**Vertical take-off survey drone: product brief**

**Who and why**
- Our survey crews map quarries, river works and forest roads. Multirotors come down for fresh batteries too often, and runway aircraft have nowhere to land.
- We want a fixed-wing drone that takes off and lands vertically. Our own workshop will build and repair it.

**Volume and cost**
- 60 aircraft a year.
- Aim: parts and assembly under €9,000 each without payload, and under €10,000 for all tooling.

**Performance**
- Payload 1.6 kg, mount included.
- 40 km of flight lines at 70 km/h on one charge, with full payload.
- Take-off mass no more than 13 kg.
- Span no more than 2.5 m, for small clearings.
- Must survive touching down at 2 m/s.

**Must fit what we own**
- Battery packs: 22.2 V, 12 Ah, 190 × 75 × 60 mm, 1.38 kg, QS8 plugs. Two in series give 44.4 V. Lengths vary from 187 to 193 mm, and old packs swell by up to 6 mm.
- Survey camera: 68 × 62 × 38 mm, 310 g, 40 mm lens, two M3 holes 56 mm apart. It looks straight down.
- Other payloads: four M4 screws on 110 × 50 mm, under the body.
- Transport cases, inside: 1.1 × 0.9 × 0.5 m and 1.3 × 0.3 × 0.3 m.

**In the field**
- Two people get it from the cases to take-off in 15 minutes.
- No signal or power leads to plug by hand between the airframe sections.
- Packs change from above.
- A crew member can make every drive dead from outside, standing clear of the rotors.
- Air from −10 to 40 °C, parked in full sun. Showers: IP43.

**Service**
- Motors, servos and payload come out without cutting the airframe.

# The design

**What the brief asks in numbers**

I set 11.6 kg as the aircraft's own take-off limit, under the 13 kg cap. That is 114 N. Three cases size the structure: hover at that weight, a 4 g gust, and a 2 m/s landing. If the gear gives 24 mm, the landing peaks at 2²/0.024 = 167 m/s², about 17 g. Each of four legs then takes 11.6 × 167 / 4 plus its share of the weight, about 510 N.

**1. Hover briefly, then fly on a wing**

Four 406 mm rotors need about 1.1 kW of ideal power at 114 N, or 2.2 kW from the packs at 50% overall efficiency. The packs hold 533 Wh, so a pure multirotor stays up for 14 minutes and covers 17 km. On a wing, with an assumed lift-to-drag ratio of 9 and 55% drive efficiency, cruise takes 114 / 9 × 19.4 / 0.55 = 450 W. Forty kilometres takes 34 minutes and 255 Wh, and two minutes of hover another 73 Wh.

Tilting two rotors would save the fifth drive, but would put a pivot and an actuator in the path of the lift. I use four fixed lift rotors and one pusher.

**2. No tail, because of the case**

A tailplane behind the rear rotor discs would start 683 mm aft of centre. With the pods reaching 566 mm forward, the boom would pass 1.25 m before the tail had any chord, and the case takes 1.3 m. So the wing is swept and tailless, with elevons, fins and winglets. Each boom is 1,235 mm long.

The price is a narrow range for the centre of gravity. The packs therefore reach into the nose. I estimate a margin of 6% of the mean chord, to be confirmed by balancing and flight.

Wing and body plan give about 0.73 m². At 70 km/h that asks for a lift coefficient of 114 / (232 × 0.73) = 0.67. Span is 2,130 mm, so the permitted 2.5 m isn't needed.

**3. Lift rotors and yaw**

The rotors stand 480 mm ahead of and behind centre, which puts the rear discs just over 10 mm behind the trailing edge in plan. Each gives 50 N at 9,000 rpm and 1.2 N m. Hover needs 28.5 N, so 0.68 N m against 0.7 rated.

The pods lean outward by 7 degrees. For 10 N of extra thrust, rotor torque alone yaws the aircraft with 0.24 N m. The lean adds 10 × sin 7° × 0.48 = 0.58 N m.

The boom is a 38 mm aluminium tube with a 0.5 mm wall. Between saddle and front pod it carries 50 N × 372 mm = 18.6 N m, or 34 MPa.

**4. Five sections, joined by tubes**

Body, two booms and two outer panels slide on two carbon tubes, 22 and 12 mm in diameter. At 4 g the wing outboard of the inner joint brings 109 N at 283 mm, or 31 N m. On the larger tube alone (331 mm³) that is about 93 MPa.

A 6 mm pin in each joint holds incidence. Eight flush latches only pull the faces together. A floating connector in each joint mates as the faces close.

**5. Skins and ribs that grow together**

Hand-laid sandwich skins would be stiffer. Six per aircraft are 360 lay-ups a year, which works against the cost aim. I form the skins from ASA, 0.95 mm on the body and 0.75 mm on the panels, with one open tool each. Most ribs and spars are laser-cut from 1.5 mm ASA, so they expand with the skins.

The carbon sleeves in the body don't. Over the 533 mm from the rear sleeve's bond to the far joint, ASA grows about 1.7 mm in 35 K. That sleeve is bonded in one inner rib, slides in the joint ribs and ends 2 mm short of each face. The main sleeve is bonded in both inner ribs, which must flex about 0.5 mm each.

**6. Curved pieces without moulds**

Hatches, pods, wing slices, legs, keel, fins and elevons are sintered PA12. At 60 sets a year this avoids injection moulds and allows hollow shells with bosses inside. It asks for ways out for powder, and for milling where joiners and pins must fit. Flat frames round the batteries are birch plywood, 2 and 3 mm.

**7. Packs, payload and landing gear**

The packs go in through the middle hatch and slide 94 mm forward between rails. They have 12 mm of headroom under the front bulkhead's lintel. A 10 mm foam pad ahead of each, squeezed by 3 mm, takes up the scatter in length; a stop with a thumb screw holds them.

The payload has its own belly hatch, with the camera on gel mounts inside and four M4 inserts outside. Square to the chord plane the camera would look 6 degrees forward with the booms level, so its posts, plate and window are tilted back by as much. That leaves nearly 4 mm under the battery tray and 6 mm to the window; at 17 g the camera moves 0.33 × 167 / 20 = 2.8 mm on its mounts. Four hollow legs bolt to a keel whose two cross beams tie left to right.

**8. Elevons**

Each is 425 mm long with a mean chord of about 52 mm. At 100 km/h and an assumed moment coefficient of 0.4, the hinge moment is 473 × 0.0221 × 0.052 × 0.4 = 0.22 N m. Servo arm and horn are both 20 mm, so the servo sees the same, against 0.4 N m rated.

**9. Power and the key**

Five potted controllers are bonded to aluminium cooling plates. The lift controllers are limited to 25 A each and the pusher's to 27 A, so the drives draw at most 127 A; the packs give 180 A at 15C. A fuse feeds each boom and one the pusher. The key switch is in the left cheek, nearly 200 mm outside the nearest rotor disc, and acts on a latch that cuts all five drives.

**Bought**

Motors, propellers, controllers, servos, carbon tubes, latches, connectors, sensors, radios and lamps.

**Assembly**

1. Bond keel, frames, ribs and tail mount with its drive into the lower skin.
2. Fit nose shelf, probe mast and equipped tray; push in the sleeves and lay the leads.
3. Bond on the upper skin with its hatch frames; lower the sensor plate through the nose hatch.
4. Fit legs, skids and payload hatch.
5. Build booms and panels aside, slide them on the joiners, and fit the latches with the sections mated.
6. Fit propellers and packs, then close the hatches.

**Service**

Lift motors come off with their plates, and servos with their covers. Changing a controller, or a lift motor whose leads plug into it, means cutting the silicone round the cooling plate. The elevon's hinge wire draws out once the panel is off.

**Check against the brief**

- Payload 1.6 kg: lift met by the rotors' rating, 200 N against 114 N with it aboard. To be tested: at 17 g plus its own weight it pulls 280 N on a hatch only 0.95 mm thick between bosses; the stress there has to be worked out first.
- 40 km at 70 km/h: 328 of 533 Wh by the assumptions above; to be tested.
- Take-off mass: about 11.55 kg estimated from the pieces, leads and paint; met against 13 kg, to be weighed. Only about 0.05 kg is left under my own limit.
- Span: met, 2,130 mm.
- Landing at 2 m/s: to be drop-tested. I estimate 35 MPa in a front leg against about 42 for sintered nylon. The belly skin may wrinkle elastically, and its bonds to the keel have to be worked out for that. The pusher's tip keeps 30 mm landing level, but only 8 mm at 5 degrees nose up: the steepest touchdown has to be settled, and the skids' tails lengthened if it is steeper than the tip allows.
- Packs, camera and M4 pattern: met. Packs of 187 to 193 mm leave 10 to 4 mm for the pad, so the shortest only touches it; swollen to 66 mm, they pass a 72 mm opening. The camera plate's holes are 56 mm apart, the M4 inserts 110 × 50 mm. The camera looks straight down with the booms level.
- Cases: boom (1,235 mm) and longest joiner (1,264 mm) fit; packing the rest is to be tried. Lift propellers must come off.
- Fifteen minutes: to be tested.
- No leads between sections: met. Packs from above: met.
- Key: missed as drawn. It cuts all five drives, but a hand reaches it from ahead, between front discs about 400 mm apart. That isn't clear of the rotors: before release the key must move to a wing tip, outboard of all discs, and its lead then needs contacts of its own in both joints on that side. An open contact there would leave the key without effect, so the cut must be tried before each flight. Room for the switch in so thin a wing is to be checked, and safe reach tested. The model still has the key in the left cheek and lacks those contacts.
- Temperature: sleeve movement is allowed for; the bonds are to be tested. Full sun isn't shown: skins and packs have to be measured in it at 40 °C, against the softening point of ASA and the packs' limit.
- IP43: missed as drawn, because the 5 mm drains and the slots for the servo arms admit a 1 mm wire. The drains need a mesh that stops the wire and still lets water out: openings of 0.9 mm can hold back about 30 mm of water until they are wet through. The slots need a boot that follows the arm through 25 degrees each way. Both have to be worked out, and the model has neither. Spray is to be tested.
- Service: met for lift motors, servos and payload; a lift motor also needs the silicone round its cooling plate cut. Not shown for the pusher: its plate's screws lie about 30 mm behind the rear hatch. If a key can't reach them, the hatch must grow aft.
- Cost and tooling: not costed; both have to be priced before release. Formed skins, sintered shells and laser-cut frames serve the aim.
- Thrust reserve: 200 / 114 = 1.75 by the rotors' rating, less in practice. Peak shaft power is 1.13 kW, more than 25 A supplies at 44.4 V. Hover torque is also close to the motors' rating. Thrust at the 25 A limit and winding heat in a 40 °C hover have to be measured; if thrust falls short or the windings get too hot, the lift motors and their controllers must be larger.

design.py (build123d, millimetres) builds the pieces and their assembly, and ends with product, the parts list, where each made piece names the folder of its shop programs. Its other words: bodies: what moves as one, the first standing still; joins: how the copies of a body hold; joints: a tree, each at 0 in the pose drawn; loops: pins that close a linkage; cables: drawn only; order: each copy with the way it comes from, and how far; show: about six seconds of the product at work; carries: the load of its use; yearly: how many are made in a year; spec: the ratings, loads, sizes and flows of such a product; drives: what moves each axis; tools: tool points with their payload; balances: it walks, flies, swims or balances. Part 1 of 4:

FILE: design.py
"""Tailless lift-plus-cruise VTOL survey drone, 2.1 m span: x forward, y to the left wing, z up."""

import math
from bisect import bisect
from collections import namedtuple
from functools import cache

from build123d import *


def symmetric(*half):
    return (*half, *((x, -y, *rest) for x, y, *rest in half[::-1] if y))


# ---- Airframe lines, in the wing's frame: z = 0 is the chord plane, where upper and lower skins meet
INCIDENCE = 6  # chord plane and pusher axis, nose up against booms and skids
WING_Z = 291
TAIL_X = -372
SLICE_IN, SLICE_OUT, TIP_Y = 360, 432, 990  # the two module joints and the winglet's root
HULL = (  # x, half width, height
    (-430, 0, 0), (TAIL_X, 36, 31), (-280, 59, 46), (-180, 77, 64), (0, 96, 94), (130, 113, 108),
    (220, 124, 105), (300, 114, 87), (380, 86, 64), (425, 55, 45), (452, 0, 0))
WING = (  # y, leading edge, trailing edge, height
    (0, 310, -330, 64), (80, 298, -290, 64), (120, 263, -266, 60), (160, 225, -250, 47), (200, 198, -245, 39), (250, 170, -247, 34),
    (SLICE_IN, 112, -257, 30), (SLICE_OUT, 74, -267, 28), (480, 49, -278, 27), (740, -88, -346, 21), (1000, -225, -414, 15))
BLEND = ((-400, 1), (-350, 1), (-270, 1300), (0, 2200), (250, 3600), (460, 3600))  # x, size of the fillet between hull and wing
BELLY = ((-430, 1), (-340, 1), (-150, 1.05), (50, 1.12), (200, 0.98), (330, 0.9), (452, 0.9))  # x, depth of the belly over height of the back
BELLY_SHARE = ((0, 1), (40, 1), (130, 0.4), (230, 0), (1100, 0))  # y, how far the underside follows the belly
TRAILING = 0.6  # half the trailing edge's thickness
HALF_BODY = (*range(0, 126, 6), 127, 135, 144, 154, 165, 177, 190, 204, 219, 235, 252, 270, 289, 309, 330, 351, 372)
BODY_STATIONS = (*(-y for y in HALF_BODY[:0:-1]), *HALF_BODY)
NOSE_STATIONS, HATCH_STATIONS = (tuple(y for y in BODY_STATIONS if abs(y) <= reach) for reach in (150, 190))
PANEL_STATIONS = (420, 450, 485, 525, 575, 635, 705, 780, 855, 930, 1000)
DRAW, FLARE = 150, ((2, 3), (0.6, 2), (0.1, 1))  # more than the deepest skin; the forming tools' flare, ahead and past the rim
BODY_SKIN, PANEL_SKIN = 0.95, 0.75
BOND = 0.15  # bond line under the skins
SEAM = 0.09  # half the bond line between upper and lower skin
SET_BACK = 0.25  # skins end this far short of a joint face
PLY, BULKHEAD_PLY = 2, 3
WEB = 1.5
SHELL, THIN_SHELL = 1.0, 0.8
LEAD_IN = 0.6
STRIP_LAP, STRIP_WALL = 9, 1  # strips behind the leading edge lap both skins
BODY_STRIP, ROOT_STRIP, TIP_STRIP = tuple(y for y in HALF_BODY if 10 < y < 340), (440, 572, 704), (705, 836, 968)  # their stations
DRAIN_D, HATCH_DRAIN_X = 5, 66  # the belly's lowest point lies in the payload hatch
BODY_DRAINS = symmetric((199, 12), (110, 0), (-70, 0), (-159, 0), (-215, 300))  # nose, both ends of the payload frame, tail, inner wings

# ---- Hatches: corners (x, y, radius) and screws (x, y); side 1 is the back, -1 the belly; track: the seal's corners, where they differ
Hatch = namedtuple("Hatch", "corners screws side stations skin seat track", defaults=[()])
MAIN_CORNERS, MAIN_REAR_CORNER = ((185, 40, 200), (175, 132, 30), (143, 159, 30), (-41, 159, 15)), (-141, 97)
NOSE_HATCH = Hatch(symmetric((422, 0, 60), (408, 45, 30), (203, 119, 30)), symmetric((219, 0), (229, 90), (391, 30)), 1, NOSE_STATIONS, BODY_SKIN, 10)
MAIN_HATCH = Hatch(symmetric(*MAIN_CORNERS, (*MAIN_REAR_CORNER, 20)), (), 1, HATCH_STATIONS, BODY_SKIN, 9, symmetric(*MAIN_CORNERS, (*MAIN_REAR_CORNER, 80)))
REAR_HATCH = Hatch(symmetric((-166, 104, 21), (-293, 53, 22)), symmetric((-184, 0), (-186, 79), (-277, 41)), 1, HATCH_STATIONS, BODY_SKIN, 9)
PAYLOAD_HATCH = Hatch(symmetric((100, 48, 14), (-60, 48, 14)), symmetric((87, 34), (-47, 34)), -1, HATCH_STATIONS, BODY_SKIN, 9)
HATCH_GAP, SPOT_FACE, FRAME_LAND, FRAME_THICK, FRAME_LUG = 0.6, 0.25, 5.5, 2, 6.5
SCREW_PAD_D, SCREW_PAD_T = 9, 1.4  # a hatch is so thick round each screw, and the frame is sunk for it
FRAME_LIP, MAIN_FRAME_LIP, HATCH_LIP = (1, 8), (1.2, 11), (1, 6)  # thickness and depth
SERVO_FLOOR = 1.8  # the servo's cover inside its seat
SEAL_FROM, SEAL_TO, SEAL_DEEP, SEAL_T = 2, 7, 1.1, 1.8  # the foam tape's groove, from the opening's edge, and the tape
FINGER_WELL, FINGER_FLOOR = ((-151, 106, 3), (-138, 78, 3), (-122, 107, 3)), 17  # 10 deep, and 8 under each rear corner of the main hatch
MAGNETS = symmetric((166, 0), (125, 141), (-60, 125), (-122, 0))
MAGNET_D, MAGNET_H, MAGNET_DROP = 10, 3, 8  # six pairs hold 115 N against 40 N of seal and suction; 25 N at each well lifts the rear edge
HARD_POINTS = (110, 50)  # pitch of four M4 inserts in the payload hatch, for a payload that hangs between the legs
STATUS_LAMPS, STATUS_D = ((260, 117), (273, 115)), 4

# ---- Joiners, latches and connectors
Joiner = namedtuple("Joiner", "x z d bore sleeve reach")
MAIN_JOINER, REAR_JOINER = Joiner(-95, 5, 22, 20, 23.2, 632), Joiner(-184, 0, 12, 11, 13.2, 540)
JOINERS = (MAIN_JOINER, REAR_JOINER)
SLEEVE_WALL, PLUG_LENGTH, END_FLOAT, SLICE_PLAY = 0.5, 5, 3, 0.1  # the joiners float between the panels' plugs, so the joint faces always meet
PIN_X, PIN_Z, PIN_D, PIN_L, PIN_HOLE = {SLICE_IN: 80, SLICE_OUT: 35}, 6, 6, 24, 6.05  # an incidence pin in each joint
JOINT_SLOT = 2  # the main joiner alone locates a module fore and aft: the ribs' pin holes and the slice's rear bore are so much longer than wide
ROOT_RIB, ROOT_RIM, ROOT_LATCHES, ROOT_WALL = 46, 22, (-205, -15), 1.2  # a rib's width at the latches and elsewhere; from x, to x of the former
SLEEVE_SEAT, SLEEVE_GLUE = 14, 0.1  # a rib's sleeve seats and its slot are milled in one set-up
SLEEVE_SET_BACK = 2  # the body's sleeves slide, greased, in their seats as it grows and shrinks, and end so far short of its joint faces
SLEEVE_HOLE = 0.4  # the other ribs only carry the sleeves: their holes are wider, and are filled with glue while a joiner lies in the sleeve
SLICE_WEBS, SLICE_WEB = (42, MAIN_JOINER.x, REAR_JOINER.x), 1.2  # from the boom's saddle up to pins and joiners
JOINT_SEAL, JOINT_SEAL_W, SLICE_WINDOW = (-70.5, 23, -11.5, 17), 3.5, (-19, 18, -6, 12)  # from x, to x, from z, to z
LATCH_X = (-39, -165)
LATCH_TAIL, LATCH_NOSE, LATCH_W, LATCH_END_W, LATCH_H, LATCH_SHEET = 42, 16, 23, 17, 6.5, 0.8
LATCH_SCREWS, KEEPER_SCREW, LATCH_PILOT = (-36, -4), 12, 1.7
LATCH_PIVOT, BAIL_PIVOT, BAIL_END, BAIL_WIRE, BAIL_Z = -10, -17, 7, 1.5, 2.6
CONNECTOR_X, CONNECTOR_SEAT, CONNECTOR_PITCH, CONNECTOR_BACK = -45, 5.2, 33.3, 14  # D-sub shell A
CONNECTOR_FLANGE, CONNECTOR_SHELL, GASKET_T, GASKET_SQUEEZED = (39.2, 12.5, 1), (27.5, 10.7), 1.5, 1  # flange and rear shell of MIL-DTL-24308 size 2
CONNECTOR_ROOM = 0.55  # all round it: 0.3 of float, and the scatter of sintering
FLANGE_TOP = GASKET_SQUEEZED + CONNECTOR_FLANGE[2] - CONNECTOR_SEAT

# ---- Frames of the centre body
FRONT_BULKHEAD_X, REAR_BULKHEAD_X, CENTRE_SPAR_X, MIDDLE_SPAR_X, INNER_RIB_Y = 192.5, -153.5, 45, -68, 173.5
SPAR_TOE, SPAR_LAP = 18, 7.5  # how far the centre spar's toe, and each spar, reach inboard
LAP_SLOT, WEB_SLOT, SLANT_LAP = PLY + 0.2, WEB + 0.2, 2.3  # the panel's spar and ribs cross at a slant
DECK_Z = -30  # top of battery tray and nose shelf
TRAY = symmetric((190, 102, 6), (146, 104, 6), (134, 138, 6), (96, 146, 6), (-4, 146, 6), (-20, 100, 6), (-48, 76, 6), (-108, 63, 6), (-142, 58, 6))
TRAY_SCREWS, TRAY_PASSAGES = symmetric((138, 96.5), (-38, 68)), symmetric((-52, 64))
PACK, PACK_X, PACK_Y = (190, 75, 60), 170, 48  # the packs reach into the nose, which brings the centre of gravity ahead of the neutral point
PACK_HEADROOM, PACK_PLAY = 12, 3  # soft packs vary by 2 and swell by 6: room above them, and outboard; inboard there is more
PACK_REAR, PACK_SIDE, PACK_SLIDE = PACK_X - PACK[0] / 2, PACK_Y + PACK[1] / 2 + PACK_PLAY, 94  # they slide aft between two rails, and lift out by the main hatch
RAIL_H, FENCE_X, RAIL_TENONS, FENCE_TENONS, TENON_L = 16, PACK_REAR - PACK_SLIDE - 6, (0, 56), (-50, 50), 16
PACK_STOP, STOP_X, STOP_WALL, STOP_SEAT = (15, 140, 16), PACK_REAR - 9, 2, 12
PACK_PAD, PAD_SQUEEZE = (56, 40, 10), 3  # foam ahead of each pack keeps it against the stop, and takes packs 187 to 193 long
BUFFER_X, BUFFER_FOOT, BUFFER_H, BUFFER_WALL = PACK_X + PACK[0] / 2 + PACK_PAD[2] - PAD_SQUEEZE, 14, 46, 1.4
BUFFER_PEGS = ((8, 14), (8, -14))
STRAP_X, STRAP_W, STRAP_T, STRAP_LAP = (110, 165), 20, 1.2, 60  # the overlap lies on top; the rest of the 400 goes round, and through the buckle
KEEL_Y, KEEL_W, KEEL_FROM, KEEL_TO, KEEL_SOLE = 82, 30, -124, FRONT_BULKHEAD_X - BULKHEAD_PLY / 2 - BOND, 1.2
KEEL_FLANGE, STRAP_NOTCH = 8, 3  # along the top of its web, under the straps, and against the bulkhead
OUTRIGGER, OUTRIGGERS = (2.4, 7, 169), (42.9, 84, 138)  # ribs that keep the belly's shape beside the front legs: width, height and reach; x
Beam = namedtuple("Beam", "rear front web low flange")  # x of its flanges' edges and of its web, z of its underside, thickness of its flanges
KEEL_BEAMS, BEAM_WEB = (Beam(71, 85, 84, -82, 3), Beam(-103, -83, -93, -60, 4)), 2  # between the legs; the front one passes ahead of the camera
STUB, STUB_WALL, STUB_FLOOR, STUB_CORNER = (58, -24, 20.5), 2, 3.5, 7  # the boxes that carry the legs: length of the pad, and both sides from the keel
POWER_BOARD, POWER_X, POWER_HOLES, SPACER_H = (112, 116), -86, symmetric((50, 38), (33, 0), (-22, 53), (-46, 0)), 6
PACK_SOCKETS = ((46, 17), (46, -17))
DRIVE_SOCKETS = ((-32, 19), (-32, -19), (-32, 0))  # left boom, right boom, pusher
CONTROL_BOARD, CONTROL_X, CONTROL_Y, CONTROL_HOLES = (98, 50), 47, 119, symmetric((44, 20), (-44, 20))  # beside the packs' way
BOARD_T, BOARD_CORNER, BOARD_HOLE = 1.6, 4, 3.2
DAMPER_D, DAMPER_H = 8, 12  # gel mounts put the flight controller at 50 Hz and the camera at 40; the rotors turn at 100 to 150
Plug = namedtuple("Plug", "long wide deep grip")
QS8, XT60, SOCKET_H = Plug(28, 14, 10, 18), Plug(15.8, 8.2, 8, 12), 14
QS8_PINS, XT60_PINS = (14, 8.2), (7.2, 4.2)  # pitch and hole of the QS8 and XT60 board connectors
FEED_PLUG, MOTOR_PLUG, SERVO_PLUG, CAMERA_PLUG = Plug(16, 7.5, 6, 10), Plug(18, 6, 6, 10), Plug(9, 4.4, 4, 7), Plug(14, 6, 5, 9)
POWER_PORTS = {"key": (46, 53), "control": (30, 53), "left servo": (10, 52), "lamp": (-36, 53),
               "radio": (44, -53), "modem": (34, -53), "camera": (24, -53), "right servo": (10, -52)}
CONTROL_PORTS = {"power": (-45, -7), "right wing": (-45, 8.5), "left wing": (-30, 21), "pusher": (-18, 21), "rangefinder": (8, 21), "status": (18, 21),
                 "receiver": (45, 5.5), "airspeed": (45, -9.5), "radio": (-30, -21), "modem": (-18, -21), "camera": (10, -21)}
SWITCH, SWITCH_D, SWITCH_L, SWITCH_BEZEL, SWITCH_PANEL = (235, 84), 12, 22, (16, 1.5), 5.5  # in the left cheek, under the status lamps
SWITCH_HOLE, SWITCH_PASSAGE = 20, (208, 100, 9)
CAMERA_X, CAMERA, CAMERA_DAMPERS, CAMERA_SEAT, CAMERA_SCREWS = 20, (68, 62, 38), symmetric((40, 22), (-40, 22)), -91, ((28, 0), (-28, 0))
LENS_D, PORT_D, PORT_DROP, CAMERA_PLATE_T = 40, 46, 12, 2  # the window lies so far below the dampers' seats
SHELF_FROM, SHELF_TO, SHELF_WINDOW = FRONT_BULKHEAD_X + BULKHEAD_PLY / 2, 404, (289, 336, -55, 55, 5)
SENSOR_PLATE = symmetric((382, 42, 4), (302, 70, 4), (290, 70, 4))
SENSOR_SCREWS, SENSOR_Z = symmetric((372, 37), (298, 63)), DECK_Z + SPACER_H + PLY
Unit = namedtuple("Unit", "x y size pitch")  # a boxed unit with two tapped holes along x
RECEIVER, MODEM, RADIO = Unit(354, 0, (56, 56, 24), 36), Unit(100, -116, (62, 42, 15), 40), Unit(30, -116, (56, 36, 15), 40)
AIRSPEED, RANGEFINDER = Unit(307, 0, (26, 18, 11), 16), Unit(310, 40, (36, 20, 33), 22)
SNOUT = 16
PILOT_CAMERA, PILOT_LENS, BRACKET_H, BRACKET_REACH, BRACKET_PITCH = 19, 25, 16, 22, 14
FORWARD_CAMERA_X, DOWN_CAMERA, WINDOW_D, WINDOW_L = 415, (305, -40), 14, 9
MAST_X, MAST_CHORD, MAST_THICK, MAST_PITCH, MAST_WALL = 224, 42, 11, 24, 1.2
PROBE_Z, PROBE_TIP, PROBE_POD, PROBE_D, PROBE_SHANK, PROBE_SEAT = 163, 350, (238, 305), 4, 6, 18
HOSE_D, NIPPLE, PROBE_NIPPLES, SENSOR_NIPPLES = 2.5, (1.6, 5), 1.3, 3.5  # nipples lie so far off the middle
TAIL_ESC_X = -240  # the pusher's controller has its cooling plate in the belly
SCOOP_X, SCOOP_Z, SCOOP, SCOOP_W = -330, -32, (36, 27), 37  # ram air for the pusher: 620 mm2 in, behind its firewall
TAIL_OUTLET = (61, 53)  # and 1000 mm2 out, round the bell and through it
TAIL_LAMP, TIP_LAMP, LAMP_D, LAMP_L = (-305, 0), (-262, 956), 8, 6

# ---- Landing gear, in the level frame
SKID_Y, SKID_D, SKID_WALL, SKID_FRONT, SKID_REAR = 200, 12, 1, 94, -330  # the skids' tails guard the pusher in a nose-up landing
LEGS, PAD_TILT = ((46, 218), (-80, 223)), 35  # x and height of the front and the rear pad, which lie square to the legs
LEG = ((0, SKID_Y, 20, 11), (0.21, 187, 23, 14), (0.35, 170, 28, 17.5), (0.48, 151, 35, 20.5), (0.66, 126, 42, 23.5), (0.83, 104, 47, 26),
       (1, KEEL_Y, 50, 28))  # share of the height, y, chord, thickness
# At 2 m/s and 11.6 kg a leg takes up to 520 N and 35 MPa. The pusher's tip stands 54 above the floor, and keeps 30 landing level and 8 at 5 degrees nose up
LEG_FLANGE, LEG_SCREWS, LEG_WALL, LEG_INSERT = (54, 48, 7), symmetric((21, 18), (-21, 18)), 2.2, 8

# ---- Boom module; pods are drawn round the tube's axis
BOOM_Y, BOOM_Z, BOOM_D, BOOM_WALL = 396, 230, 38, 0.5
BOOM_FRONT, BOOM_REAR = 300, -326
CANT = 7  # pods lean outward
ROTOR_X = 480
FRONT_POD = (  # x, half width, bottom, top, fullness of the back
    (108.2, 20.1, -20.1, 20.1, 2), (200, 20.2, -20.2, 20.4, 2), (260, 22, -21.5, 23, 2), (300, 23.5, -22, 25, 2), (345, 27, -21.5, 27, 1.9), (420, 29, -19, 33, 1.7),
    (480, 29, -10, 35, 1.9), (520, 23, -1, 36, 2), (545, 16, 8, 35, 2), (560, 9, 16, 32, 2), (566, 2, 23, 27, 2))
REAR_POD = (
    (-669, 1.2, 30, 32.4, 2), (-625, 10, 16, 35, 2), (-595, 15, 8, 36, 2), (-555, 21, -1, 36, 1.8), (-480, 29, -13, 35, 1.8),
    (-420, 29, -20, 33, 1.7), (-365, 27, -22, 27, 1.9), (-330, 23.5, -22, 24, 2), (-292, 21, -20.8, 21.5, 2), (-259.2, 20.2, -20.2, 21, 2))
SADDLE = (  # the boom's fairing is in three lengths, to fit the printer
    (-259, 20.2, -20.2, 22, 2), (-232, 20.3, -20.1, 38, 1.6), (-150, 20.3, -20.1, 50, 1.5), (-40, 20.3, -20.1, 63, 1.5), (30, 20.3, -20.1, 70, 1.5),
    (55, 20.3, -20.1, 58, 1.5), (80, 20.3, -20.1, 30, 1.7), (108, 20.1, -20.1, 20.3, 2))
FRONT_ESC_X, REAR_ESC_X, PLINTH_Z, PLINTH_RIM = 335, -355, 27, 2.5
COOLING_PLATE, COOLING_MARK, ESC = (44, 30, 2), (20, 10, 0.4), (36, 24, 12)
PLINTH_FLARE, ESC_PLUG_X = ((4, 7), (21, 4.5), (PLINTH_Z, PLINTH_RIM)), 10  # height, and width round the plate
WELL_D, PLATFORM_Z, PLATFORM_T, PLATFORM_HOLE = 53, 8, 5, 32
LIMITER_D, LIMITER_WASHER = 6, (9, 0.8)  # the plates' screws bear on metal sleeves through the nylon
KEY_W, KEY_L = 6, 8  # notches in the tube's ends clock the pods
CABLE_SLOT_X, CABLE_SLOT, LINER_WALL = -42, (70, 16), 1.4
BOOM_PIN, BOOM_PIN_HOLE, BOOM_PIN_BOSS = (3, 6), 3.1, (7, 3)  # a pin under the slot sets the cant
GLUE_HOLES = (85, 30, -135, -230)  # glue is injected round the tube afterwards
PLATE_D, PLATE_T, PLATE_BORE = 50, 5, 12
PLATE_SCREWS = symmetric((14.5, 14.5), (-14.5, 14.5))
MOTOR_CIRCLE = 25  # 4 x M3
MOTOR_SCREWS = tuple((MOTOR_CIRCLE / 2 * math.cos(a), MOTOR_CIRCLE / 2 * math.sin(a)) for a in map(math.radians, range(45, 360, 90)))
LEAD_X, LEAD_HOLE, LEAD_BORE = -MOTOR_CIRCLE / 2, 8, 6.8  # bushed hole for the motor's leads
FIN_ROOT, FIN_RAKE = (-18, 39), 4.7  # front of the fin's root on the wing; its root line falls aft
FIN = (  # height, leading edge, trailing edge, half thickness; the trailing edge is hollowed at its foot for the rear rotor's tip
    (0, 0, -232, 8), (18, -33, -236, 7.5), (55, -93, -290, 6.8), (94, -155, -339, 6), (129, -215, -376, 5.2),
    (155, -277, -403, 4.2), (170, -330, -417, 3), (177, -380, -414, 1.4))
FIN_FOOT = ((-22, 62, -240, 17), (-12, 30, -237, 11.5), (-5, 12, -234, 9), FIN[0])
FIN_TONGUE, FIN_TONGUE_X = (90, 8, 9), -85
FIN_SPAR = ((-115, 15), (-345, 165))  # x and height of the ends of a web between its skins
FIN_SLANT, ELEVON_SLANT, FRONT_POD_SLANT, REAR_POD_SLANT = 18, 49, 40, 28  # long pieces lie across the printer's room

# ---- Drives
Motor = namedtuple("Motor", "stack top seat collar shaft stud vents")
LIFT_MOTOR, PUSH_MOTOR = Motor(16, 32, 42, 27, 6, 20, 0), Motor(25, 44, 49, 22, 8, 34, 6)
BELL_D, STATOR_D, BASE_T, BEARING, MOTOR_POLES, MOTOR_SLOTS = 47, 41, 5, (6, 13, 5), 14, 12
Propeller = namedtuple("Propeller", "diameter pitch chord hub_d hub_h bore")
LIFT_PROPELLER, PUSH_PROPELLER = Propeller(406, 137, 40, 22, 9, 6), Propeller(394, 254, 33, 22, 12, 8)
BLADE = ((0.03, 0.36, 0.45), (0.11, 0.38, 0.3), (0.22, 0.8, 0.12), (0.34, 1, 0.09), (0.6, 0.78, 0.08),
         (0.85, 0.46, 0.09), (1, 0.18, 0.14))  # radius, chord and thickness as shares
WASHER_D, WASHER_BORE, WASHER_T, WASHER_CHAMFER = 18, 6.2, 2.5, 1.5
SPINNER_D, SPINNER_H = 14, 15
PUSHER_SEAT_X = -386
ROTORS = (("front left", 1, 1, 32), ("front right", 1, -1, -30), ("rear left", -1, 1, -31), ("rear right", -1, -1, 22))  # name, end, side, angle of the blades

# ---- Outer panel; elevon, servo and linkage are drawn from the hinge: x forward, y along it
WINGLET = (  # length along it, y, z, cant, leading edge, trailing edge, height
    (0, TIP_Y, 0, 0, -220, -411, 15.2), (16, 1006, 3, 20, -229, -416, 14), (35, 1021, 14, 46, -239, -422, 11.5), (63, 1036, 38, 64, -255, -433, 9),
    (108, 1051, 80, 75, -297, -449, 6.5), (145, 1060, 116, 80, -349, -460, 4.5), (162, 1064, 133, 82, -394, -465, 3), (169, 1065, 140, 82, -436, -466, 1.4))
SPIGOT, WINGLET_HOLLOW = 18, (1, 158)  # from and to along it: its tip is solid
ELEVON_FROM, ELEVON_TO, ELEVON_GAP, ELEVON_TRAVEL = 510, 935, 1.5, 25
HINGE_X, HINGE_SWEEP, HINGE_WIRE, HINGE_LUGS, LUG_W, LUG_H = -222, 17.5, 1.5, (24, 222, 420), 4, 5
LUG_FLOAT, LUG_FLANGE, WIRE_HOOK, WIRE_BEND = (1.3, 0, 1.3), (14, 8, 1.5), 11, 3  # the middle lug alone locates the elevon along its hinge
SHROUD, HINGE_SPAR = 3.4, 13  # skins end, and the rear spar stands, so far ahead of the hinge
SPAR_FROM, SPAR_TO = (-116, SLICE_OUT + ROOT_RIB + 1), (-305, TIP_Y - SPIGOT - 3)
SPAR_TENON = (-9, -5, 13)  # from x, from z, to z: it enters the root rib beside the main sleeve
PANEL_DRAINS = (70, 190, 380)  # along the hinge, one ahead of its spar in each bay
PANEL_RIBS = (ELEVON_FROM - ELEVON_GAP - WEB / 2, 628, 812, ELEVON_TO + ELEVON_GAP + WEB / 2)
RIB_WINDOWS = (((-58, 34), (-153, 34)), ((-132, 36), (-206, 40)), ((-202, 36), (-268, 26)), ((-260, 30),))  # x and length, rib by rib
LINK_Y, LINK_ARM, LINK_T, BALL_W, BALL_LINK = 160, 20, 2.5, 4, 18
SERVO_X, SERVO_Z, SERVO, SERVO_LUGS = 126, -4, (30, 35, 10), ((-11.5, 22), (25.5, 22))
PUSHROD = SERVO_X - 20
HORN_TAB = (-17, -5, 7)  # from x, to x, height


# ---- Lines of the airframe

@cache
def tangents(rows):
    rates = [[(v - u) / (b[0] - a[0]) for u, v in zip(a, b)] for a, b in zip(rows, rows[1:])]
    between = [[2 * p * q / (p + q) if p * q > 0 else 0 for p, q in zip(a, b)] for a, b in zip(rates, rates[1:])]
    return [r[0] for r in rows], [rates[0], *between, rates[-1]]


def faired(rows, x):
    """The row at x, on fair curves that pass through the given rows and never overshoot them."""
    places, slopes = tangents(rows)
    k = min(max(bisect(places, x) - 1, 0), len(rows) - 2)
    step = places[k + 1] - places[k]
    t = min(max((x - places[k]) / step, 0), 1)
    return [(1 + 2 * t) * (1 - t) ** 2 * a + t * (1 - t) ** 2 * step * p + t * t * (3 - 2 * t) * b + t * t * (t - 1) * step * q
            for a, b, p, q in zip(rows[k], rows[k + 1], slopes[k], slopes[k + 1])][1:]


def steps(first, last, count, close_at_ends=False):
    shares = [k / count for k in range(count + 1)]
    return [first + (last - first) * ((1 - math.cos(math.pi * s)) / 2 if close_at_ends else s) for s in shares]


def thickness(f):
    """The aerofoil's upper side at the share f of its chord; 1 at its crest."""
    return 3 * math.sqrt(f) * (1 - f) * (1 - 0.4 * f)


def underside(f):
    """The lower side over the upper: flat in front, full behind, which gives a tailless wing its reflex."""
    s = min(f / 0.85, 1)
    return 0.45 + 0.55 * s * s * (3 - 2 * s)


HULL_SQUARED = tuple((x, h * h, h / w if w else 0.85) for x, w, h in HULL)  # squares close both ends round


def crown(x, y):
    """Square of the back's height: an elliptical hull, filleted into the wing. Negative outside the plan."""
    square, ratio = faired(HULL_SQUARED, x)
    hull = square - (ratio * y) ** 2 - 70 * max(x - HULL[-1][0], HULL[0][0] - x, 0)
    lead, trail, top = faired(WING, abs(y))
    f = (lead - x) / (lead - trail)
    wing = top ** 2 * (9 * f if f < 0 else 3 * (1 - f) if f > 1 else thickness(f) ** 2)
    (fillet_size,) = faired(BLEND, x)
    return max(hull, wing) + max(fillet_size - abs(hull - wing), 0) ** 3 / (6 * fillet_size ** 2)


@cache
def plan_edge(y, way):
    """x of the leading (way 1) or trailing (way -1) edge."""
    inside = sum(faired(WING, abs(y))[:2]) / 2
    outside = inside + way * 500
    for _ in range(36):
        middle = (inside + outside) / 2
        inside, outside = (middle, outside) if crown(middle, y) > 0 else (inside, middle)
    return inside


def height(x, y, side=1, depth=0.0):
    """z of the upper (side 1) or lower (side -1) surface, or of the surface that lies depth under it."""
    if depth:
        slope = [(height(x + a, y + b, side) - height(x - a, y - b, side)) / 2 for a, b in ((1, 0), (0, 1))]
        return height(x, y, side) - side * depth * math.hypot(1, *slope)
    lead, trail, _ = faired(WING, abs(y))
    f = min(max((lead - x) / (lead - trail), 0), 1)
    (share,) = faired(BELLY_SHARE, abs(y))
    ratio = 1 if side > 0 else share * faired(BELLY, x)[0] + (1 - share) * underside(f)
    return side * (ratio * math.sqrt(max(crown(x, y), 0)) + TRAILING * f * f)


def on_skin(x, y, side=1):
    """The plane that touches the skin there, z outward."""
    normal = Vector(height(x - 1, y, side) - height(x + 1, y, side), height(x, y - 1, side) - height(x, y + 1, side), 2) * side
    return Plane((x, y, height(x, y, side)), x_dir=Vector(0, 1, 0).cross(normal) * side, z_dir=normal)


def skin_point(u, y, side):
    x = plan_edge(y, -1) + (plan_edge(y, 1) - plan_edge(y, -1)) * (1 + math.cos(math.pi * u)) / 2
    return Vector(x, y, height(x, y, side))


@cache
def station(y, side, count):
    """Points and outward normals of the skin from leading to trailing edge, with a flare past the chord plane at the nose."""
    places = (0, 0.2 / count, 0.5 / count, *steps(0, 1, count)[1:])
    row = [(skin_point(u, y, side), (skin_point(u, y + 1, side) - skin_point(u, y - 1, side)).cross(
        skin_point(min(u + reach, 1), y, side) - skin_point(max(u - reach, 0), y, side)).normalized() * side) for u in places for reach in [0.002 + 0.025 * u]]
    nose, outward = row[0]
    return [*((nose + Vector(ahead, 0, -side * past), outward) for ahead, past in FLARE), *row]


@cache
def airframe(stations, side, depth=0.0):
    """All that lies under the skin, or depth under it, on one side: a surface through the stations, drawn on past the chord plane."""
    count = 24 if stations == PANEL_STATIONS else 48
    net = [[point - normal * depth for point, normal in station(y, side, count)] for y in stations]
    net = [[*row, 2 * row[-1] - row[-2]] if depth else row for row in net]
    return Solid.extrude(Face.make_surface_from_array_of_points(list(zip(*net)), tol=0, min_deg=3, max_deg=3), (0, 0, -side * DRAW))


def contour(places, upper, lower):
    """A closed outline in the XY plane between two curves over the same places."""
    sides = [[Vector(x, z(x)) for x in places] for z in (upper, lower)]
    above, below = (Edge.make_spline(points, parameters=list(range(len(points)))) for points in (sides[0], sides[1][::-1]))
    ends = [Edge.make_line(sides[a][k], sides[1 - a][k]) for a, k in ((0, -1), (1, 0)) if (sides[0][k] - sides[1][k]).length > 1e-3]
    return Wire([above, ends[0], below, *ends[1:]])


def aerofoil(lead, trail, top, cambered=True, wall=0.0):
    """A wing section in the XY plane, or the room inside its wall."""
    def z(x, side):
        f = min(max((lead - x) / (lead - trail), 0), 1)
        return side * (top * thickness(f) * (underside(f) if side < 0 and cambered else 1) + TRAILING * f * f - wall)
    first, last = (0.02 + 0.15 * wall / top, 1 - 0.6 * (wall + 0.1) / top) if wall else (0, 1)
    return contour(steps(lead + (trail - lead) * first, lead + (trail - lead) * last, 16, True), lambda x: z(x, 1), lambda x: z(x, -1))


def across(y):
    """The upright plane at y, with x forward and its own y up."""
    return Plane((0, y, 0), x_dir=(1, 0, 0), z_dir=(0, -1, 0))


def wing_room(spans, depth, nose=10, rear=0.92):
    """The wing's inside through the given stations, depth under the skin and cut off blunt at both edges."""
    wires = []
    for y in spans:
        lead, trail, _ = faired(WING, y)
        places = steps(lead - nose, lead + (trail - lead) * rear, 20, True)
        wires.append(across(y) * contour(places, lambda x: height(x, y, 1, depth), lambda x: height(x, y, -1, depth)))
    return Solid.make_loft(wires)


def web(start, end, skin, pitch=8, thick=WEB):
    """Outline of an upright web between two points of the plan, inside both skins; x runs from start to end."""
    start, run = Vector(start), Vector(end) - Vector(start)
    way = run.normalized()
    faces = [Vector(-way.Y, way.X) * (s * thick / 2) for s in (1, -1)]

    def z(t, side):
        return side * min(side * height(p.X, p.Y, side, skin + BOND) for p in (start + way * t + f for f in faces))
    return Face(contour(steps(0, run.length, round(run.length / pitch)), lambda t: z(t, 1), lambda t: z(t, -1)))


def shelf(first, last, z):
    """Outline of a level shelf whose underside at z meets the belly."""
    def half_width(x):
        inside, outside = 0, 130
        for _ in range(24):
            middle = (inside + outside) / 2
            inside, outside = (middle, outside) if height(x, middle, -1, BODY_SKIN + BOND) < z else (inside, middle)
        return inside
    return Face(contour(steps(first, last, 14), half_width, lambda x: -half_width(x)))


def fairing(rows, first=None, last=None, wall=0.0):
    """A smooth body along x through rows (x, half width, bottom, top, fullness of the back), or the room inside its wall from first to last."""
    wires = []
    for x in steps(rows[0][0], rows[-1][0], 26, True):
        half, bottom, top, full = faired(rows, x)
        side, floor, roof, _ = (wall * math.hypot(1, (b - a) / 2) for a, b in zip(faired(rows, x - 1), faired(rows, x + 1)))
        widest = bottom + min(half, (top - bottom) / 2)
        points = []
        for turn in steps(-math.pi / 2, 1.5 * math.pi, 16)[:-1]:
            c, s = math.cos(turn), math.sin(turn)
            power, high = (full, top - widest - roof) if s > 0 else (2, widest - bottom - floor)
            radius = (abs(c) ** power + abs(s) ** power) ** (-1 / power)
            points.append(Vector(x, max(half - side, 0.2) * radius * c, widest + max(high, 0.2) * radius * s))
        wires.append(Wire([Edge.make_spline(points, periodic=True, parameters=list(range(17)))]))
    body = Solid.make_loft(wires)
    return body & block((first, last), (-DRAW, DRAW), (-DRAW, DRAW)) if wall else body


def rounded_polygon(corners):
    """A face with corners (x, y, radius)."""
    face = Face(Wire.make_polygon([c[:2] for c in corners]))
    for x, y, radius in corners:
        face = face.fillet_2d(radius, [min(face.vertices(), key=lambda v: math.hypot(v.X - x, v.Y - y))])
    return face if face.normal_at().Z > 0 else -face


def grown(face, by):
    face = Face(face.outer_wire().offset_2d(by)) if by else face
    return face if face.normal_at().Z > 0 else -face


def prism(face, low, high):
    return Solid.extrude(Pos(0, 0, low) * face, (0, 0, high - low))


def rod(place, d, first, last):
    """A cylinder along a place's z."""
    return place * Solid.make_cylinder(d / 2, last - first, Plane.XY.offset(first))


def block(xs, ys, zs):
    return Solid.make_box(*(abs(b - a) for a, b in (xs, ys, zs)), Plane((min(xs), min(ys), min(zs))))


def less(shape, others):
    for other in others:
        shape -= other
    return shape


def bore(place, d, depth):
    """A bore into the face z = 0 of a place, with a lead-in."""
    r = d / 2
    section = Wire.make_polygon([(0, 0, 1), (r + LEAD_IN, 0, 1), (r + LEAD_IN, 0, 0), (r, 0, -LEAD_IN), (r, 0, -depth), (0, 0, -depth)])
    return place * Solid.revolve(Face(section), 360, Axis.Z)


# ---- Places

def twin(place):
    """The place on the right that mirrors one on the left."""
    flip = lambda v: Vector(v.X, -v.Y, v.Z)
    return Location(Plane(flip(place.position), x_dir=flip(place.x_axis.direction), z_dir=flip(place.z_axis.direction)))


def both(*places):
    """Places on the left, then the same on the right."""
    return [*places, *map(twin, places)]


def pattern(places, spots, z=0.0, turn=Location()):
    return [place * Pos(x, y, z) * turn for place in places for x, y in spots]


def line_place(start, end):
    """Where a web stands whose x runs from start to end."""
    return Pos(*start) * Rot(0, 0, math.degrees(math.atan2(end[1] - start[1], end[0] - start[0])))


def latch_seat(x, y):
    """Floor of a latch well on the joint at y; x points to the slice."""
    normal = Vector(height(x - 1, y) - height(x + 1, y), 0, 2).normalized()
    return Location(Plane(Vector(x, y, height(x, y)) - normal * LATCH_H, x_dir=(0, 1 if y < BOOM_Y else -1, 0), z_dir=normal))


def joint_face(x, y, way, z=0):
    """A place on a joint face whose z points out of it along y."""
    return Location(Plane((x, y, z), x_dir=(1, 0, 0), z_dir=(0, way, 0)))


def joiner_place(joiner, y, way=1):
    return joint_face(joiner.x, y, way, joiner.z)


def pin_place(y, way):
    return joint_face(PIN_X[y], y, way, PIN_Z)


def from_hinge(x, y):
    point = (HINGE * Pos(x, y)).position
    return point.X, point.Y


def hinge_station(y, ahead=0.0):
    """How far along the hinge a line that lies ahead of it reaches the span y."""
    return (y - ELEVON_FROM - ahead * math.sin(math.radians(HINGE_SWEEP))) / math.cos(math.radians(HINGE_SWEEP))


FLIP, ALONG_X, ALONG_Y = Rot(180, 0, 0), Rot(0, 90, 0), Rot(-90, 0, 0)
PITCH = Rot(0, -INCIDENCE, 0)
ON_WING = Pos(0, 0, WING_Z) * PITCH
LEVEL = ON_WING.inverse()  # the level frame, seen from the wing's
HINGE = Pos(HINGE_X, ELEVON_FROM) * Rot(0, 0, HINGE_SWEEP)
FIN_SEAT = Pos(FIN_ROOT[0], BOOM_Y, FIN_ROOT[1]) * Rot(0, -FIN_RAKE, 0)
BOOM = Pos(0, BOOM_Y, BOOM_Z)
POD = BOOM * Rot(-CANT, 0, 0)
BOOM_PIN_SEAT = POD * Pos(CABLE_SLOT_X, 0, -BOOM_D / 2 - BOOM_PIN_BOSS[1]) * FLIP
TAIL_PLATE = Pos(PUSHER_SEAT_X + PUSH_MOTOR.seat + PLATE_T, 0, 0) * Rot(0, -90, 0)
CAMERA_MOUNT = Pos(CAMERA_X, 0, CAMERA_SEAT) * Rot(0, INCIDENCE, 0)  # level with the booms, so that the camera looks straight down
CAMERA_PORT = CAMERA_MOUNT * Pos(0, 0, -PORT_DROP)
SWITCH_SEAT, TAIL_COOLER, TAIL_LAMP_SEAT, TIP_LAMP_SEAT = (Location(on_skin(*spot, -1)) for spot in (SWITCH, (TAIL_ESC_X, 0), TAIL_LAMP, TIP_LAMP))
SERVO_HATCH = Hatch(
    tuple((*from_hinge(SERVO_X + x, LINK_Y + y), 8) for x, y in ((40, 56), (-26, 56), (-26, -18), (40, -18))),
    tuple(from_hinge(SERVO_X + x, LINK_Y + y) for x, y in ((33, 49), (-19, 49), (-19, -11), (33, -11))), -1, PANEL_STATIONS, THIN_SHELL, 5)
WIRE_CORNER = HINGE * Pos(0, hinge_station(SLICE_OUT + 1.3)) * ALONG_Y  # the hinge wire's hook lies in the joint face, where the slice keeps it in
HINGE_SPAR_ENDS = [from_hinge(HINGE_SPAR + WEB / 2, hinge_station(y, HINGE_SPAR + WEB / 2)) for y in (PANEL_RIBS[0] + 1.1, PANEL_RIBS[-1] - 1.1)]
CENTRE_SPAR_ENDS = ((CENTRE_SPAR_X, INNER_RIB_Y - SPAR_LAP - SPAR_TOE), (CENTRE_SPAR_X, SLICE_IN - ROOT_RIM - 0.5))
MIDDLE_SPAR_ENDS = ((MIDDLE_SPAR_X, INNER_RIB_Y - SPAR_LAP), (MIDDLE_SPAR_X, SLICE_IN - ROOT_RIB - 0.5))
BULKHEAD_REACH = {FRONT_BULKHEAD_X: INNER_RIB_Y + 10, REAR_BULKHEAD_X: SLICE_IN - ROOT_RIB - 0.5}
INNER_RIB_ENDS = ((-215, INNER_RIB_Y), (202, INNER_RIB_Y))


def mirrored(part):
    with BuildPart() as other_hand:
        add(mirror_image(part))
    return other_hand.part


def lying(turn, part):
    """A piece is drawn as it lies in its machine."""
    with BuildPart() as turned:
        add(turn * part)
    return turned.part


def mirror_image(shape):
    return shape.mirror(Plane.XZ)


# ---- Skins

def opening(hatch, by=0.0):
    return grown(rounded_polygon(hatch.corners), by)


def seat_line(hatch, by=0.0):
    return grown(rounded_polygon(hatch.track or hatch.corners), by)


def finger_wells(by=0.0):
    return [grown(rounded_polygon([(x, side * y, r) for x, y, r in FINGER_WELL]), by) for side in (1, -1)]


def latch_outline(by=0.0):
    """The barrel-shaped well of a latch; x = 0 is the joint."""
    middle, end = (LATCH_NOSE - LATCH_TAIL) / 2, LATCH_END_W / 2
    with BuildSketch() as well:
        with BuildLine():
            for side in (1, -1):
                ThreePointArc((-LATCH_TAIL, side * end), (middle, side * LATCH_W / 2), (LATCH_NOSE, side * end))
            for x in (-LATCH_TAIL, LATCH_NOSE):
                Line((x, end), (x, -end))
        make_face()
        fillet(well.vertices(), 3)
    return grown(well.face(), by)


def latch_notches(y):
    return [Pos(x, y) * Rot(0, 0, 90 if y < BOOM_Y else -90) * latch_outline(0.6) for x in LATCH_X]


def disc(x, y, d):
    return Face(Wire.make_circle(d / 2, Plane((x, y, 0))))


def slot(x, y, length, width, turn=0):
    with BuildSketch() as shape:
        with Locations((x, y)):
            SlotOverall(length, width, rotation=turn)
    return shape.face()


def pad_place(x, z):
    """In the level frame; its z points into the body."""
    return Pos(x, KEEL_Y, z) * Rot(PAD_TILT, 0, 0)


def stub_outline(pad, beam, by=0.0):
    """Round a leg's pad, and on to the front of its beam."""
    middle = (LEVEL * pad_place(*pad)).position.X
    return window(middle - STUB[0] / 2 - by, max(middle + STUB[0] / 2, beam.front) + by, KEEL_Y + STUB[1] - by, KEEL_Y + STUB[2] + by, STUB_CORNER + by)


def scoop_outline():
    return window(SCOOP_X - SCOOP[0] - 0.4, SCOOP_X + 1, -SCOOP_W / 2 - 1, SCOOP_W / 2 + 1, 2.2)


def cooler_outline(x, by=0.0):
    return grown(window(x - COOLING_PLATE[0] / 2, x + COOLING_PLATE[0] / 2, -COOLING_PLATE[1] / 2, COOLING_PLATE[1] / 2, 2), by)


def body_top_openings():
    notches = latch_notches(SLICE_IN)
    return [*map(opening, (NOSE_HATCH, MAIN_HATCH, REAR_HATCH)), *finger_wells(), *notches, *map(mirror_image, notches)]


def body_bottom_openings():
    """The gaps round mast and rangefinder take a bead of silicone, which is not drawn"""
    stubs = [stub_outline(pad, beam, 0.6) for pad, beam in zip(LEGS, KEEL_BEAMS)]
    return [opening(PAYLOAD_HATCH), *stubs, *map(mirror_image, stubs), scoop_outline(), *(disc(x, y, DRAIN_D) for x, y in BODY_DRAINS),  # all
            slot(MAST_X, 0, MAST_CHORD + 0.6, MAST_THICK + 0.6), disc(*DOWN_CAMERA, WINDOW_D), cooler_outline(TAIL_ESC_X, PLINTH_RIM + 0.4),
            slot(RANGEFINDER.x, RANGEFINDER.y, RANGEFINDER.size[0] - 2, RANGEFINDER.size[1] - 2)]


def elevon_bay():
    ends = [(from_hinge(SHROUD, hinge_station(y, SHROUD))[0], y) for y in (ELEVON_FROM - ELEVON_GAP, ELEVON_TO + ELEVON_GAP)]
    return rounded_polygon([*((*end, 2.2) for end in ends), *((x - 90, y, 2.2) for x, y in ends[::-1])])


def panel_openings(side):
    drains = [disc(*from_hinge(HINGE_SPAR + WEB + 4, y), DRAIN_D) for y in PANEL_DRAINS]
    return [elevon_bay(), *(latch_notches(SLICE_OUT) if side > 0 else (opening(SERVO_HATCH), disc(*TIP_LAMP, LAMP_D + 0.3), *drains))]


def skin(stations, side, wall, xs, ys, openings, holes=()):
    with BuildPart() as formed:
        add(airframe(stations, side))
        add(block(xs, ys, (side * SEAM, side * DRAW)), mode=Mode.INTERSECT)
        add(airframe(stations, side, wall), mode=Mode.SUBTRACT)
        add([*(prism(face, -DRAW, DRAW) for face in openings), *holes], mode=Mode.SUBTRACT)
    return formed.part


BODY_BOX = ((TAIL_X + SET_BACK, 500), (SET_BACK - SLICE_IN, SLICE_IN - SET_BACK))
PANEL_BOX = ((-500, 200), (SLICE_OUT + SET_BACK, TIP_Y - SET_BACK))
NOSE_WINDOW = Pos(FORWARD_CAMERA_X + PILOT_LENS + 1.5, 0, DECK_Z + BRACKET_H) * Rot(0, 90, 0)


def make_body_top():
    lamps = [rod(on_skin(x, y), STATUS_D, -4, 4) for x, y in STATUS_LAMPS]
    return skin(BODY_STATIONS, 1, BODY_SKIN, *BODY_BOX, body_top_openings(), lamps)


def make_body_bottom():
    holes = [rod(NOSE_WINDOW, WINDOW_D, 0, 20), rod(TAIL_LAMP_SEAT, LAMP_D, -4, 4), rod(SWITCH_SEAT, SWITCH_HOLE, -5, 4)]
    return skin(BODY_STATIONS, -1, BODY_SKIN, *BODY_BOX, body_bottom_openings(), holes)


@cache
def panel_skin(side):
    """Drawn at its incidence, as it lies on the forming tool."""
    return lying(PITCH, skin(PANEL_STATIONS, side, PANEL_SKIN, *PANEL_BOX, panel_openings(side)))


def make_left_panel_top():
    return panel_skin(1)


def make_left_panel_bottom():
    return panel_skin(-1)


def make_right_panel_top():
    return mirrored(panel_skin(1))


def make_right_panel_bottom():
    return mirrored(panel_skin(-1))

def strip_section(y, wall):
    """Square to the leading edge at y: a crescent under both skins."""
    edge = Vector(plan_edge(y, 1), y)
    inward = Vector(-2, plan_edge(y + 1, 1) - plan_edge(y - 1, 1)).normalized()

    def outside(behind, side):
        point = edge + inward * behind
        return point + Vector(0, 0, height(point.X, point.Y, side))

    def under_skin(reach, side, depth):
        near, far = 0, reach
        for _ in range(24):
            middle = (near + far) / 2
            near, far = (middle, far) if (outside(middle, side) - edge).length < reach else (near, middle)
        along = (outside(1.02 * near, side) - outside(0.98 * near, side)).normalized()
        return outside(near, side) + (inward * abs(along.Z) - Vector(0, 0, side * along.dot(inward))) * depth

    depth = wall + 2 * SEAM
    upper, lower = ([edge + inward * (depth + 0.1), *(under_skin(share * STRIP_LAP, side, depth) for share in (0.3, 0.5, 0.75, 1))] for side in (1, -1))
    back = [*(under_skin(share * STRIP_LAP, 1, depth + STRIP_WALL) for share in (1, 0.65)), edge + inward * (depth + 2 * STRIP_WALL),
            *(under_skin(share * STRIP_LAP, -1, depth + STRIP_WALL) for share in (0.65, 1))]
    curves = [Edge.make_spline(points, parameters=shares) for points, shares in (
        (upper, [0, 0.3, 0.5, 0.75, 1]), (back, [-1, -0.65, 0, 0.65, 1]), (lower[::-1], [0, 0.25, 0.5, 0.7, 1]))]
    return Wire([curves[0], Edge.make_line(upper[-1], back[0]), curves[1], Edge.make_line(back[-1], lower[-1]), curves[2]])


@cache
def strip(stations, wall):
    """Bonded into the lower skin, it locates the upper one and makes a lap of their seam."""
    with BuildPart() as backing:
        add(Solid.make_loft([strip_section(y, wall) for y in stations]))
    return backing.part


def make_left_body_strip():
    return strip(BODY_STRIP, BODY_SKIN)


def make_right_body_strip():
    return mirrored(make_left_body_strip())


def make_left_root_strip():
    return strip(ROOT_STRIP, PANEL_SKIN)


def make_right_root_strip():
    return mirrored(make_left_root_strip())


def make_left_tip_strip():
    return strip(TIP_STRIP, PANEL_SKIN)


def make_right_tip_strip():
    return mirrored(make_left_tip_strip())


# ---- Hatches and their frames

def under(hatch, depth):
    return airframe(hatch.stations, hatch.side, depth)


def upright(hatch, face):
    """A prism from the chord plane out through the hatch's skin."""
    return prism(face, *sorted((hatch.side * 1, hatch.side * DRAW)))


def screw_seats(hatch):
    return [Location(on_skin(x, y, hatch.side)) for x, y in hatch.screws]


def magnet_z(x, y):
    """Where the magnets of hatch and frame meet."""
    return round(height(x, y)) - MAGNET_DROP


def lid(hatch, bosses=(), holes=()):
    bosses = [*bosses, *(rod(seat, SCREW_PAD_D, -SCREW_PAD_T, 1) for seat in screw_seats(hatch))]
    with BuildPart() as cover:
        add(upright(hatch, opening(hatch, -HATCH_GAP)))
        add(under(hatch, 0), mode=Mode.INTERSECT)
        add(less(under(hatch, hatch.skin), bosses), mode=Mode.SUBTRACT)
        add([*holes, *(rod(seat, d, low, 3) for seat in screw_seats(hatch) for d, low in ((3.4, -4), (7.6, -SPOT_FACE)))], mode=Mode.SUBTRACT)
    return cover.part


def seal_track(hatch, margin=0.0):
    return upright(hatch, Face(seat_line(hatch, -SEAL_FROM - margin).outer_wire(), [seat_line(hatch, -SEAL_TO + margin).outer_wire()]))


def frame(hatch, sealed=True, magnets=(), lip_size=FRAME_LIP, wells=False):
    """A seat bonded under the opening, with an insert boss at each screw; on the body it has a groove for the seal and a stiffening lip"""
    top = hatch.skin + BOND
    rim, pockets = seat_line(hatch, -hatch.seat / 2).outer_wire(), finger_wells(1.5) if wells else []
    with BuildSketch() as ring:
        add(opening(hatch, FRAME_LAND))
        add(seat_line(hatch, -hatch.seat), mode=Mode.SUBTRACT)
        for x, y in (*hatch.screws, *magnets):
            SlotCenterPoint(((root := rim.closest_points((x, y, 0))[0]) + Vector(x, y)) / 2, root, MAGNET_D + 10 if magnets else 2 * FRAME_LUG)
        add(opening(hatch, FRAME_LAND - 0.1), mode=Mode.INTERSECT)
        for pocket in pockets:
            add(pocket)
    cups = [*(rod(Pos(x, y), MAGNET_D + 8, magnet_z(x, y) - MAGNET_H - 1.5, DRAW) for x, y in magnets),
            *(prism(grown(pocket, 0.1), FINGER_FLOOR - SHELL, DRAW) for pocket in pockets)]
    inner = under(hatch, top + FRAME_THICK)
    band = Face(opening(hatch, FRAME_LAND + 1.5).outer_wire(), [opening(hatch, FRAME_LAND - lip_size[0] - 0.1).outer_wire()])
    lip = [upright(hatch, band) - Pos(0, 0, -hatch.side * lip_size[1]) * inner] if sealed else []
    with BuildPart() as seat:
        add(upright(hatch, ring.face()))
        add(under(hatch, top), mode=Mode.INTERSECT)
        add(less(inner, cups + lip), mode=Mode.SUBTRACT)
        if sealed:
            add(seal_track(hatch) - under(hatch, top + SEAL_DEEP), mode=Mode.SUBTRACT)
        for place in screw_seats(hatch):
            floor = -SCREW_PAD_T - BOND
            add(rod(place, 8, floor - 6.5, floor - 0.8))
            add([rod(place, SCREW_PAD_D + 0.8, floor, 1), rod(place, 4, floor - 5.5, 1)], mode=Mode.SUBTRACT)
        for x, y in magnets:
            add([rod(Pos(x, y, magnet_z(x, y)), MAGNET_D + 4, 0, 30), rod(Pos(x, y, magnet_z(x, y)), MAGNET_D + 0.2, -MAGNET_H, 1)], mode=Mode.SUBTRACT)
        if wells:
            add([prism(well, FINGER_FLOOR, DRAW) for well in finger_wells()], mode=Mode.SUBTRACT)
    return seat.part


def seal(hatch):
    """Foam tape in its groove, at its free thickness; the hatch squeezes it by a third."""
    with BuildPart() as tape:
        add(seal_track(hatch, 0.4))
        add(under(hatch, hatch.skin + BOND + SEAL_DEEP - SEAL_T), mode=Mode.INTERSECT)
        add(under(hatch, hatch.skin + BOND + SEAL_DEEP), mode=Mode.SUBTRACT)
    return tape.part


def make_nose_hatch():
    return lid(NOSE_HATCH)


def make_rear_hatch():
    return lid(REAR_HATCH)


def make_main_hatch():
    seats = [Pos(x, y, magnet_z(x, y)) for x, y in MAGNETS]
    outside, inside = (seat_line(MAIN_HATCH, -MAIN_HATCH.seat - HATCH_GAP - by).cut(*(disc(x, y, 3 * MAGNET_D + 2 * by) for x, y in MAGNETS)).face()
                       for by in (0, HATCH_LIP[0]))
    band = upright(MAIN_HATCH, Face(outside.outer_wire(), [inside.outer_wire()]))
    lip = band - Pos(0, 0, -HATCH_LIP[1]) * under(MAIN_HATCH, 0)  # stiffens the rim and locates the hatch in its frame
    return lid(MAIN_HATCH, [lip, *(rod(s, MAGNET_D + 3.2, 0, 30) for s in seats)], [rod(s, MAGNET_D + 0.2, -1, MAGNET_H) for s in seats])


def hard_points():
    """Four seats in one plane, sunk into the belly's curve; z points outward."""
    long, wide = HARD_POINTS
    front, rear = (Vector(x, 0, height(x, wide / 2, -1) + 1.5) for x in (CAMERA_X + long / 2, CAMERA_X - long / 2))
    plane = Location(Plane((front + rear) / 2, x_dir=front - rear, z_dir=Vector(0, 1, 0).cross(front - rear)))
    return pattern([plane], symmetric((long / 2, wide / 2), (-long / 2, wide / 2)))


def make_payload_hatch():
    """Each payload has a hatch of its own: here four posts carry the camera's dampers, and a collar takes the window."""
    posts = pattern([CAMERA_MOUNT], CAMERA_DAMPERS)
    return lid(PAYLOAD_HATCH, [rod(CAMERA_PORT, PORT_D + 4, -30, 4), *(rod(p, 9, -40, 0) for p in posts), *(rod(p, 12, -9, 6) for p in hard_points())],
               [rod(CAMERA_PORT, PORT_D - 3, -30, 1), rod(CAMERA_PORT, PORT_D + 0.2, 0, 5), *(rod(p, 4, -5.5, 1) for p in posts), rod(Pos(HATCH_DRAIN_X, 0), DRAIN_D, -DRAW, 0),
                *(rod(p, d, low, 6) for p in hard_points() for d, low in ((9, 0), (5, -7.5)))])


def make_nose_frame():
    return frame(NOSE_HATCH)


def make_main_frame():
    return frame(MAIN_HATCH, magnets=MAGNETS, lip_size=MAIN_FRAME_LIP, wells=True)


def make_rear_frame():
    return frame(REAR_HATCH)


def make_payload_frame():
    return frame(PAYLOAD_HATCH)


SERVO_SEAT = HINGE * Pos(SERVO_X, LINK_Y, SERVO_Z)


@cache
def make_left_servo_cover():
    posts = pattern([SERVO_SEAT], SERVO_LUGS, -0.75)
    arm_slot = prism(HINGE * slot(SERVO_X, LINK_Y, 24, LINK_T + 1.6), -30, 0)
    field = opening(SERVO_HATCH, -SERVO_HATCH.seat - HATCH_GAP).cut(*(disc(x, y, 2 * (FRAME_LUG + HATCH_GAP + 1)) for x, y in SERVO_HATCH.screws)).face()
    floor = upright(SERVO_HATCH, field) - under(SERVO_HATCH, SERVO_FLOOR)
    return lid(SERVO_HATCH, [floor, *(rod(p, 6, -20, 0) for p in posts)], [arm_slot, *(rod(p, LATCH_PILOT, -5.6, 1) for p in posts)])


def make_right_servo_cover():
    return mirrored(make_left_servo_cover())


@cache
def make_left_servo_frame():
    return frame(SERVO_HATCH, sealed=False)


def make_right_servo_frame():
    return mirrored(make_left_servo_frame())


# ---- Joint ribs

def slotted_bore(place, d, depth):
    """A bore that is longer than wide along x, with a lead-in."""
    outline = lambda by: slot(0, 0, d + JOINT_SLOT + 2 * by, d + 2 * by)
    mouth = Solid.make_loft([Pos(0, 0, z) * outline(LEAD_IN + z).outer_wire() for z in (-LEAD_IN, 0.5)], True)
    return place * (prism(outline(0), -depth, -LEAD_IN) + mouth)


def joint_blocks(y, way):
    """Solid places behind the joint face at y, which looks along way: round the incidence pin, the latch wells and the connector."""
    return [pin_place(y, way) * prism(slot(0, 0, PIN_D + JOINT_SLOT + 5, PIN_D + 5), -PIN_L / 2 - 2.5, 1),
            *(latch_seat(x, y) * block((-LATCH_TAIL - SHELL, LATCH_NOSE + SHELL), (-LATCH_W / 2 - SHELL, LATCH_W / 2 + SHELL), (-1.5, 20)) for x in LATCH_X),
            *(rod(place, 6, -7.5, 0) for place in pattern([latch_seat(x, y) for x in LATCH_X], [(x, 0) for x in (*LATCH_SCREWS, KEEPER_SCREW)])),
            joint_face(CONNECTOR_X, y, way) * block((-22, 22), (-8.5, 8.5), (-CONNECTOR_SEAT - 7.5, 1))]


def joint_cuts(y, way):
    """The connector floats on its gasket, so that pin and joiners carry the joint."""
    face = joint_face(CONNECTOR_X, y, way)
    pocket = lambda size, depth: face * block(*((-side / 2 - CONNECTOR_ROOM, side / 2 + CONNECTOR_ROOM) for side in size[:2]), (-depth, 1))
    latches = [latch_seat(x, y) for x in LATCH_X]
    return [*(seat * prism(latch_outline(), 0, 20) for seat in latches),
            *(rod(place, LATCH_PILOT, -6.5, 1) for place in pattern(latches, [(x, 0) for x in (*LATCH_SCREWS, KEEPER_SCREW)])),
            pocket(CONNECTOR_FLANGE, CONNECTOR_SEAT), pocket(CONNECTOR_SHELL, CONNECTOR_BACK),
            *(rod(face * Pos(s * CONNECTOR_PITCH / 2, 0), LATCH_PILOT, -CONNECTOR_SEAT - 6.5, 0) for s in (1, -1))]


def root_rib(y, way, wall, blocks=(), cuts=()):
    """A rim under both skins and a closed wall on the joint face, which keeps the rain out"""
    back = y - way * ROOT_RIB
    room = wing_room(steps(back, y - way * ROOT_WALL, 3), wall + BOND + THIN_SHELL, 13, 0.9)
    collars = [rod(joiner_place(j, y, way), j.sleeve + 3.6, -SLEEVE_SEAT, 1) for j in JOINERS]
    with BuildPart() as rib:
        add(wing_room(steps(back, y, 3), wall + BOND))
        add(less(room, [*collars, *joint_blocks(y, way), *blocks]), mode=Mode.SUBTRACT)
        add([block(xs, (back - way, y - way * ROOT_RIM), (-DRAW, DRAW)) for xs in zip(ROOT_LATCHES, (-500, 500))], mode=Mode.SUBTRACT)
        add([*joint_cuts(y, way), *(bore(joiner_place(j, y, way), j.sleeve + SLEEVE_GLUE, SLEEVE_SEAT + 1) for j in JOINERS),
             *(rod(joiner_place(j, y, way), j.sleeve + SLEEVE_HOLE, -ROOT_RIB - 1, -SLEEVE_SEAT - 0.5) for j in JOINERS),
             slotted_bore(pin_place(y, way), PIN_HOLE, PIN_L / 2 + 1)], mode=Mode.SUBTRACT)
        for cut in cuts:
            add(cut, mode=Mode.SUBTRACT)
    return rib.part


@cache
def make_left_body_rib():
    return root_rib(SLICE_IN, 1, BODY_SKIN)


def make_right_body_rib():
    return mirrored(make_left_body_rib())
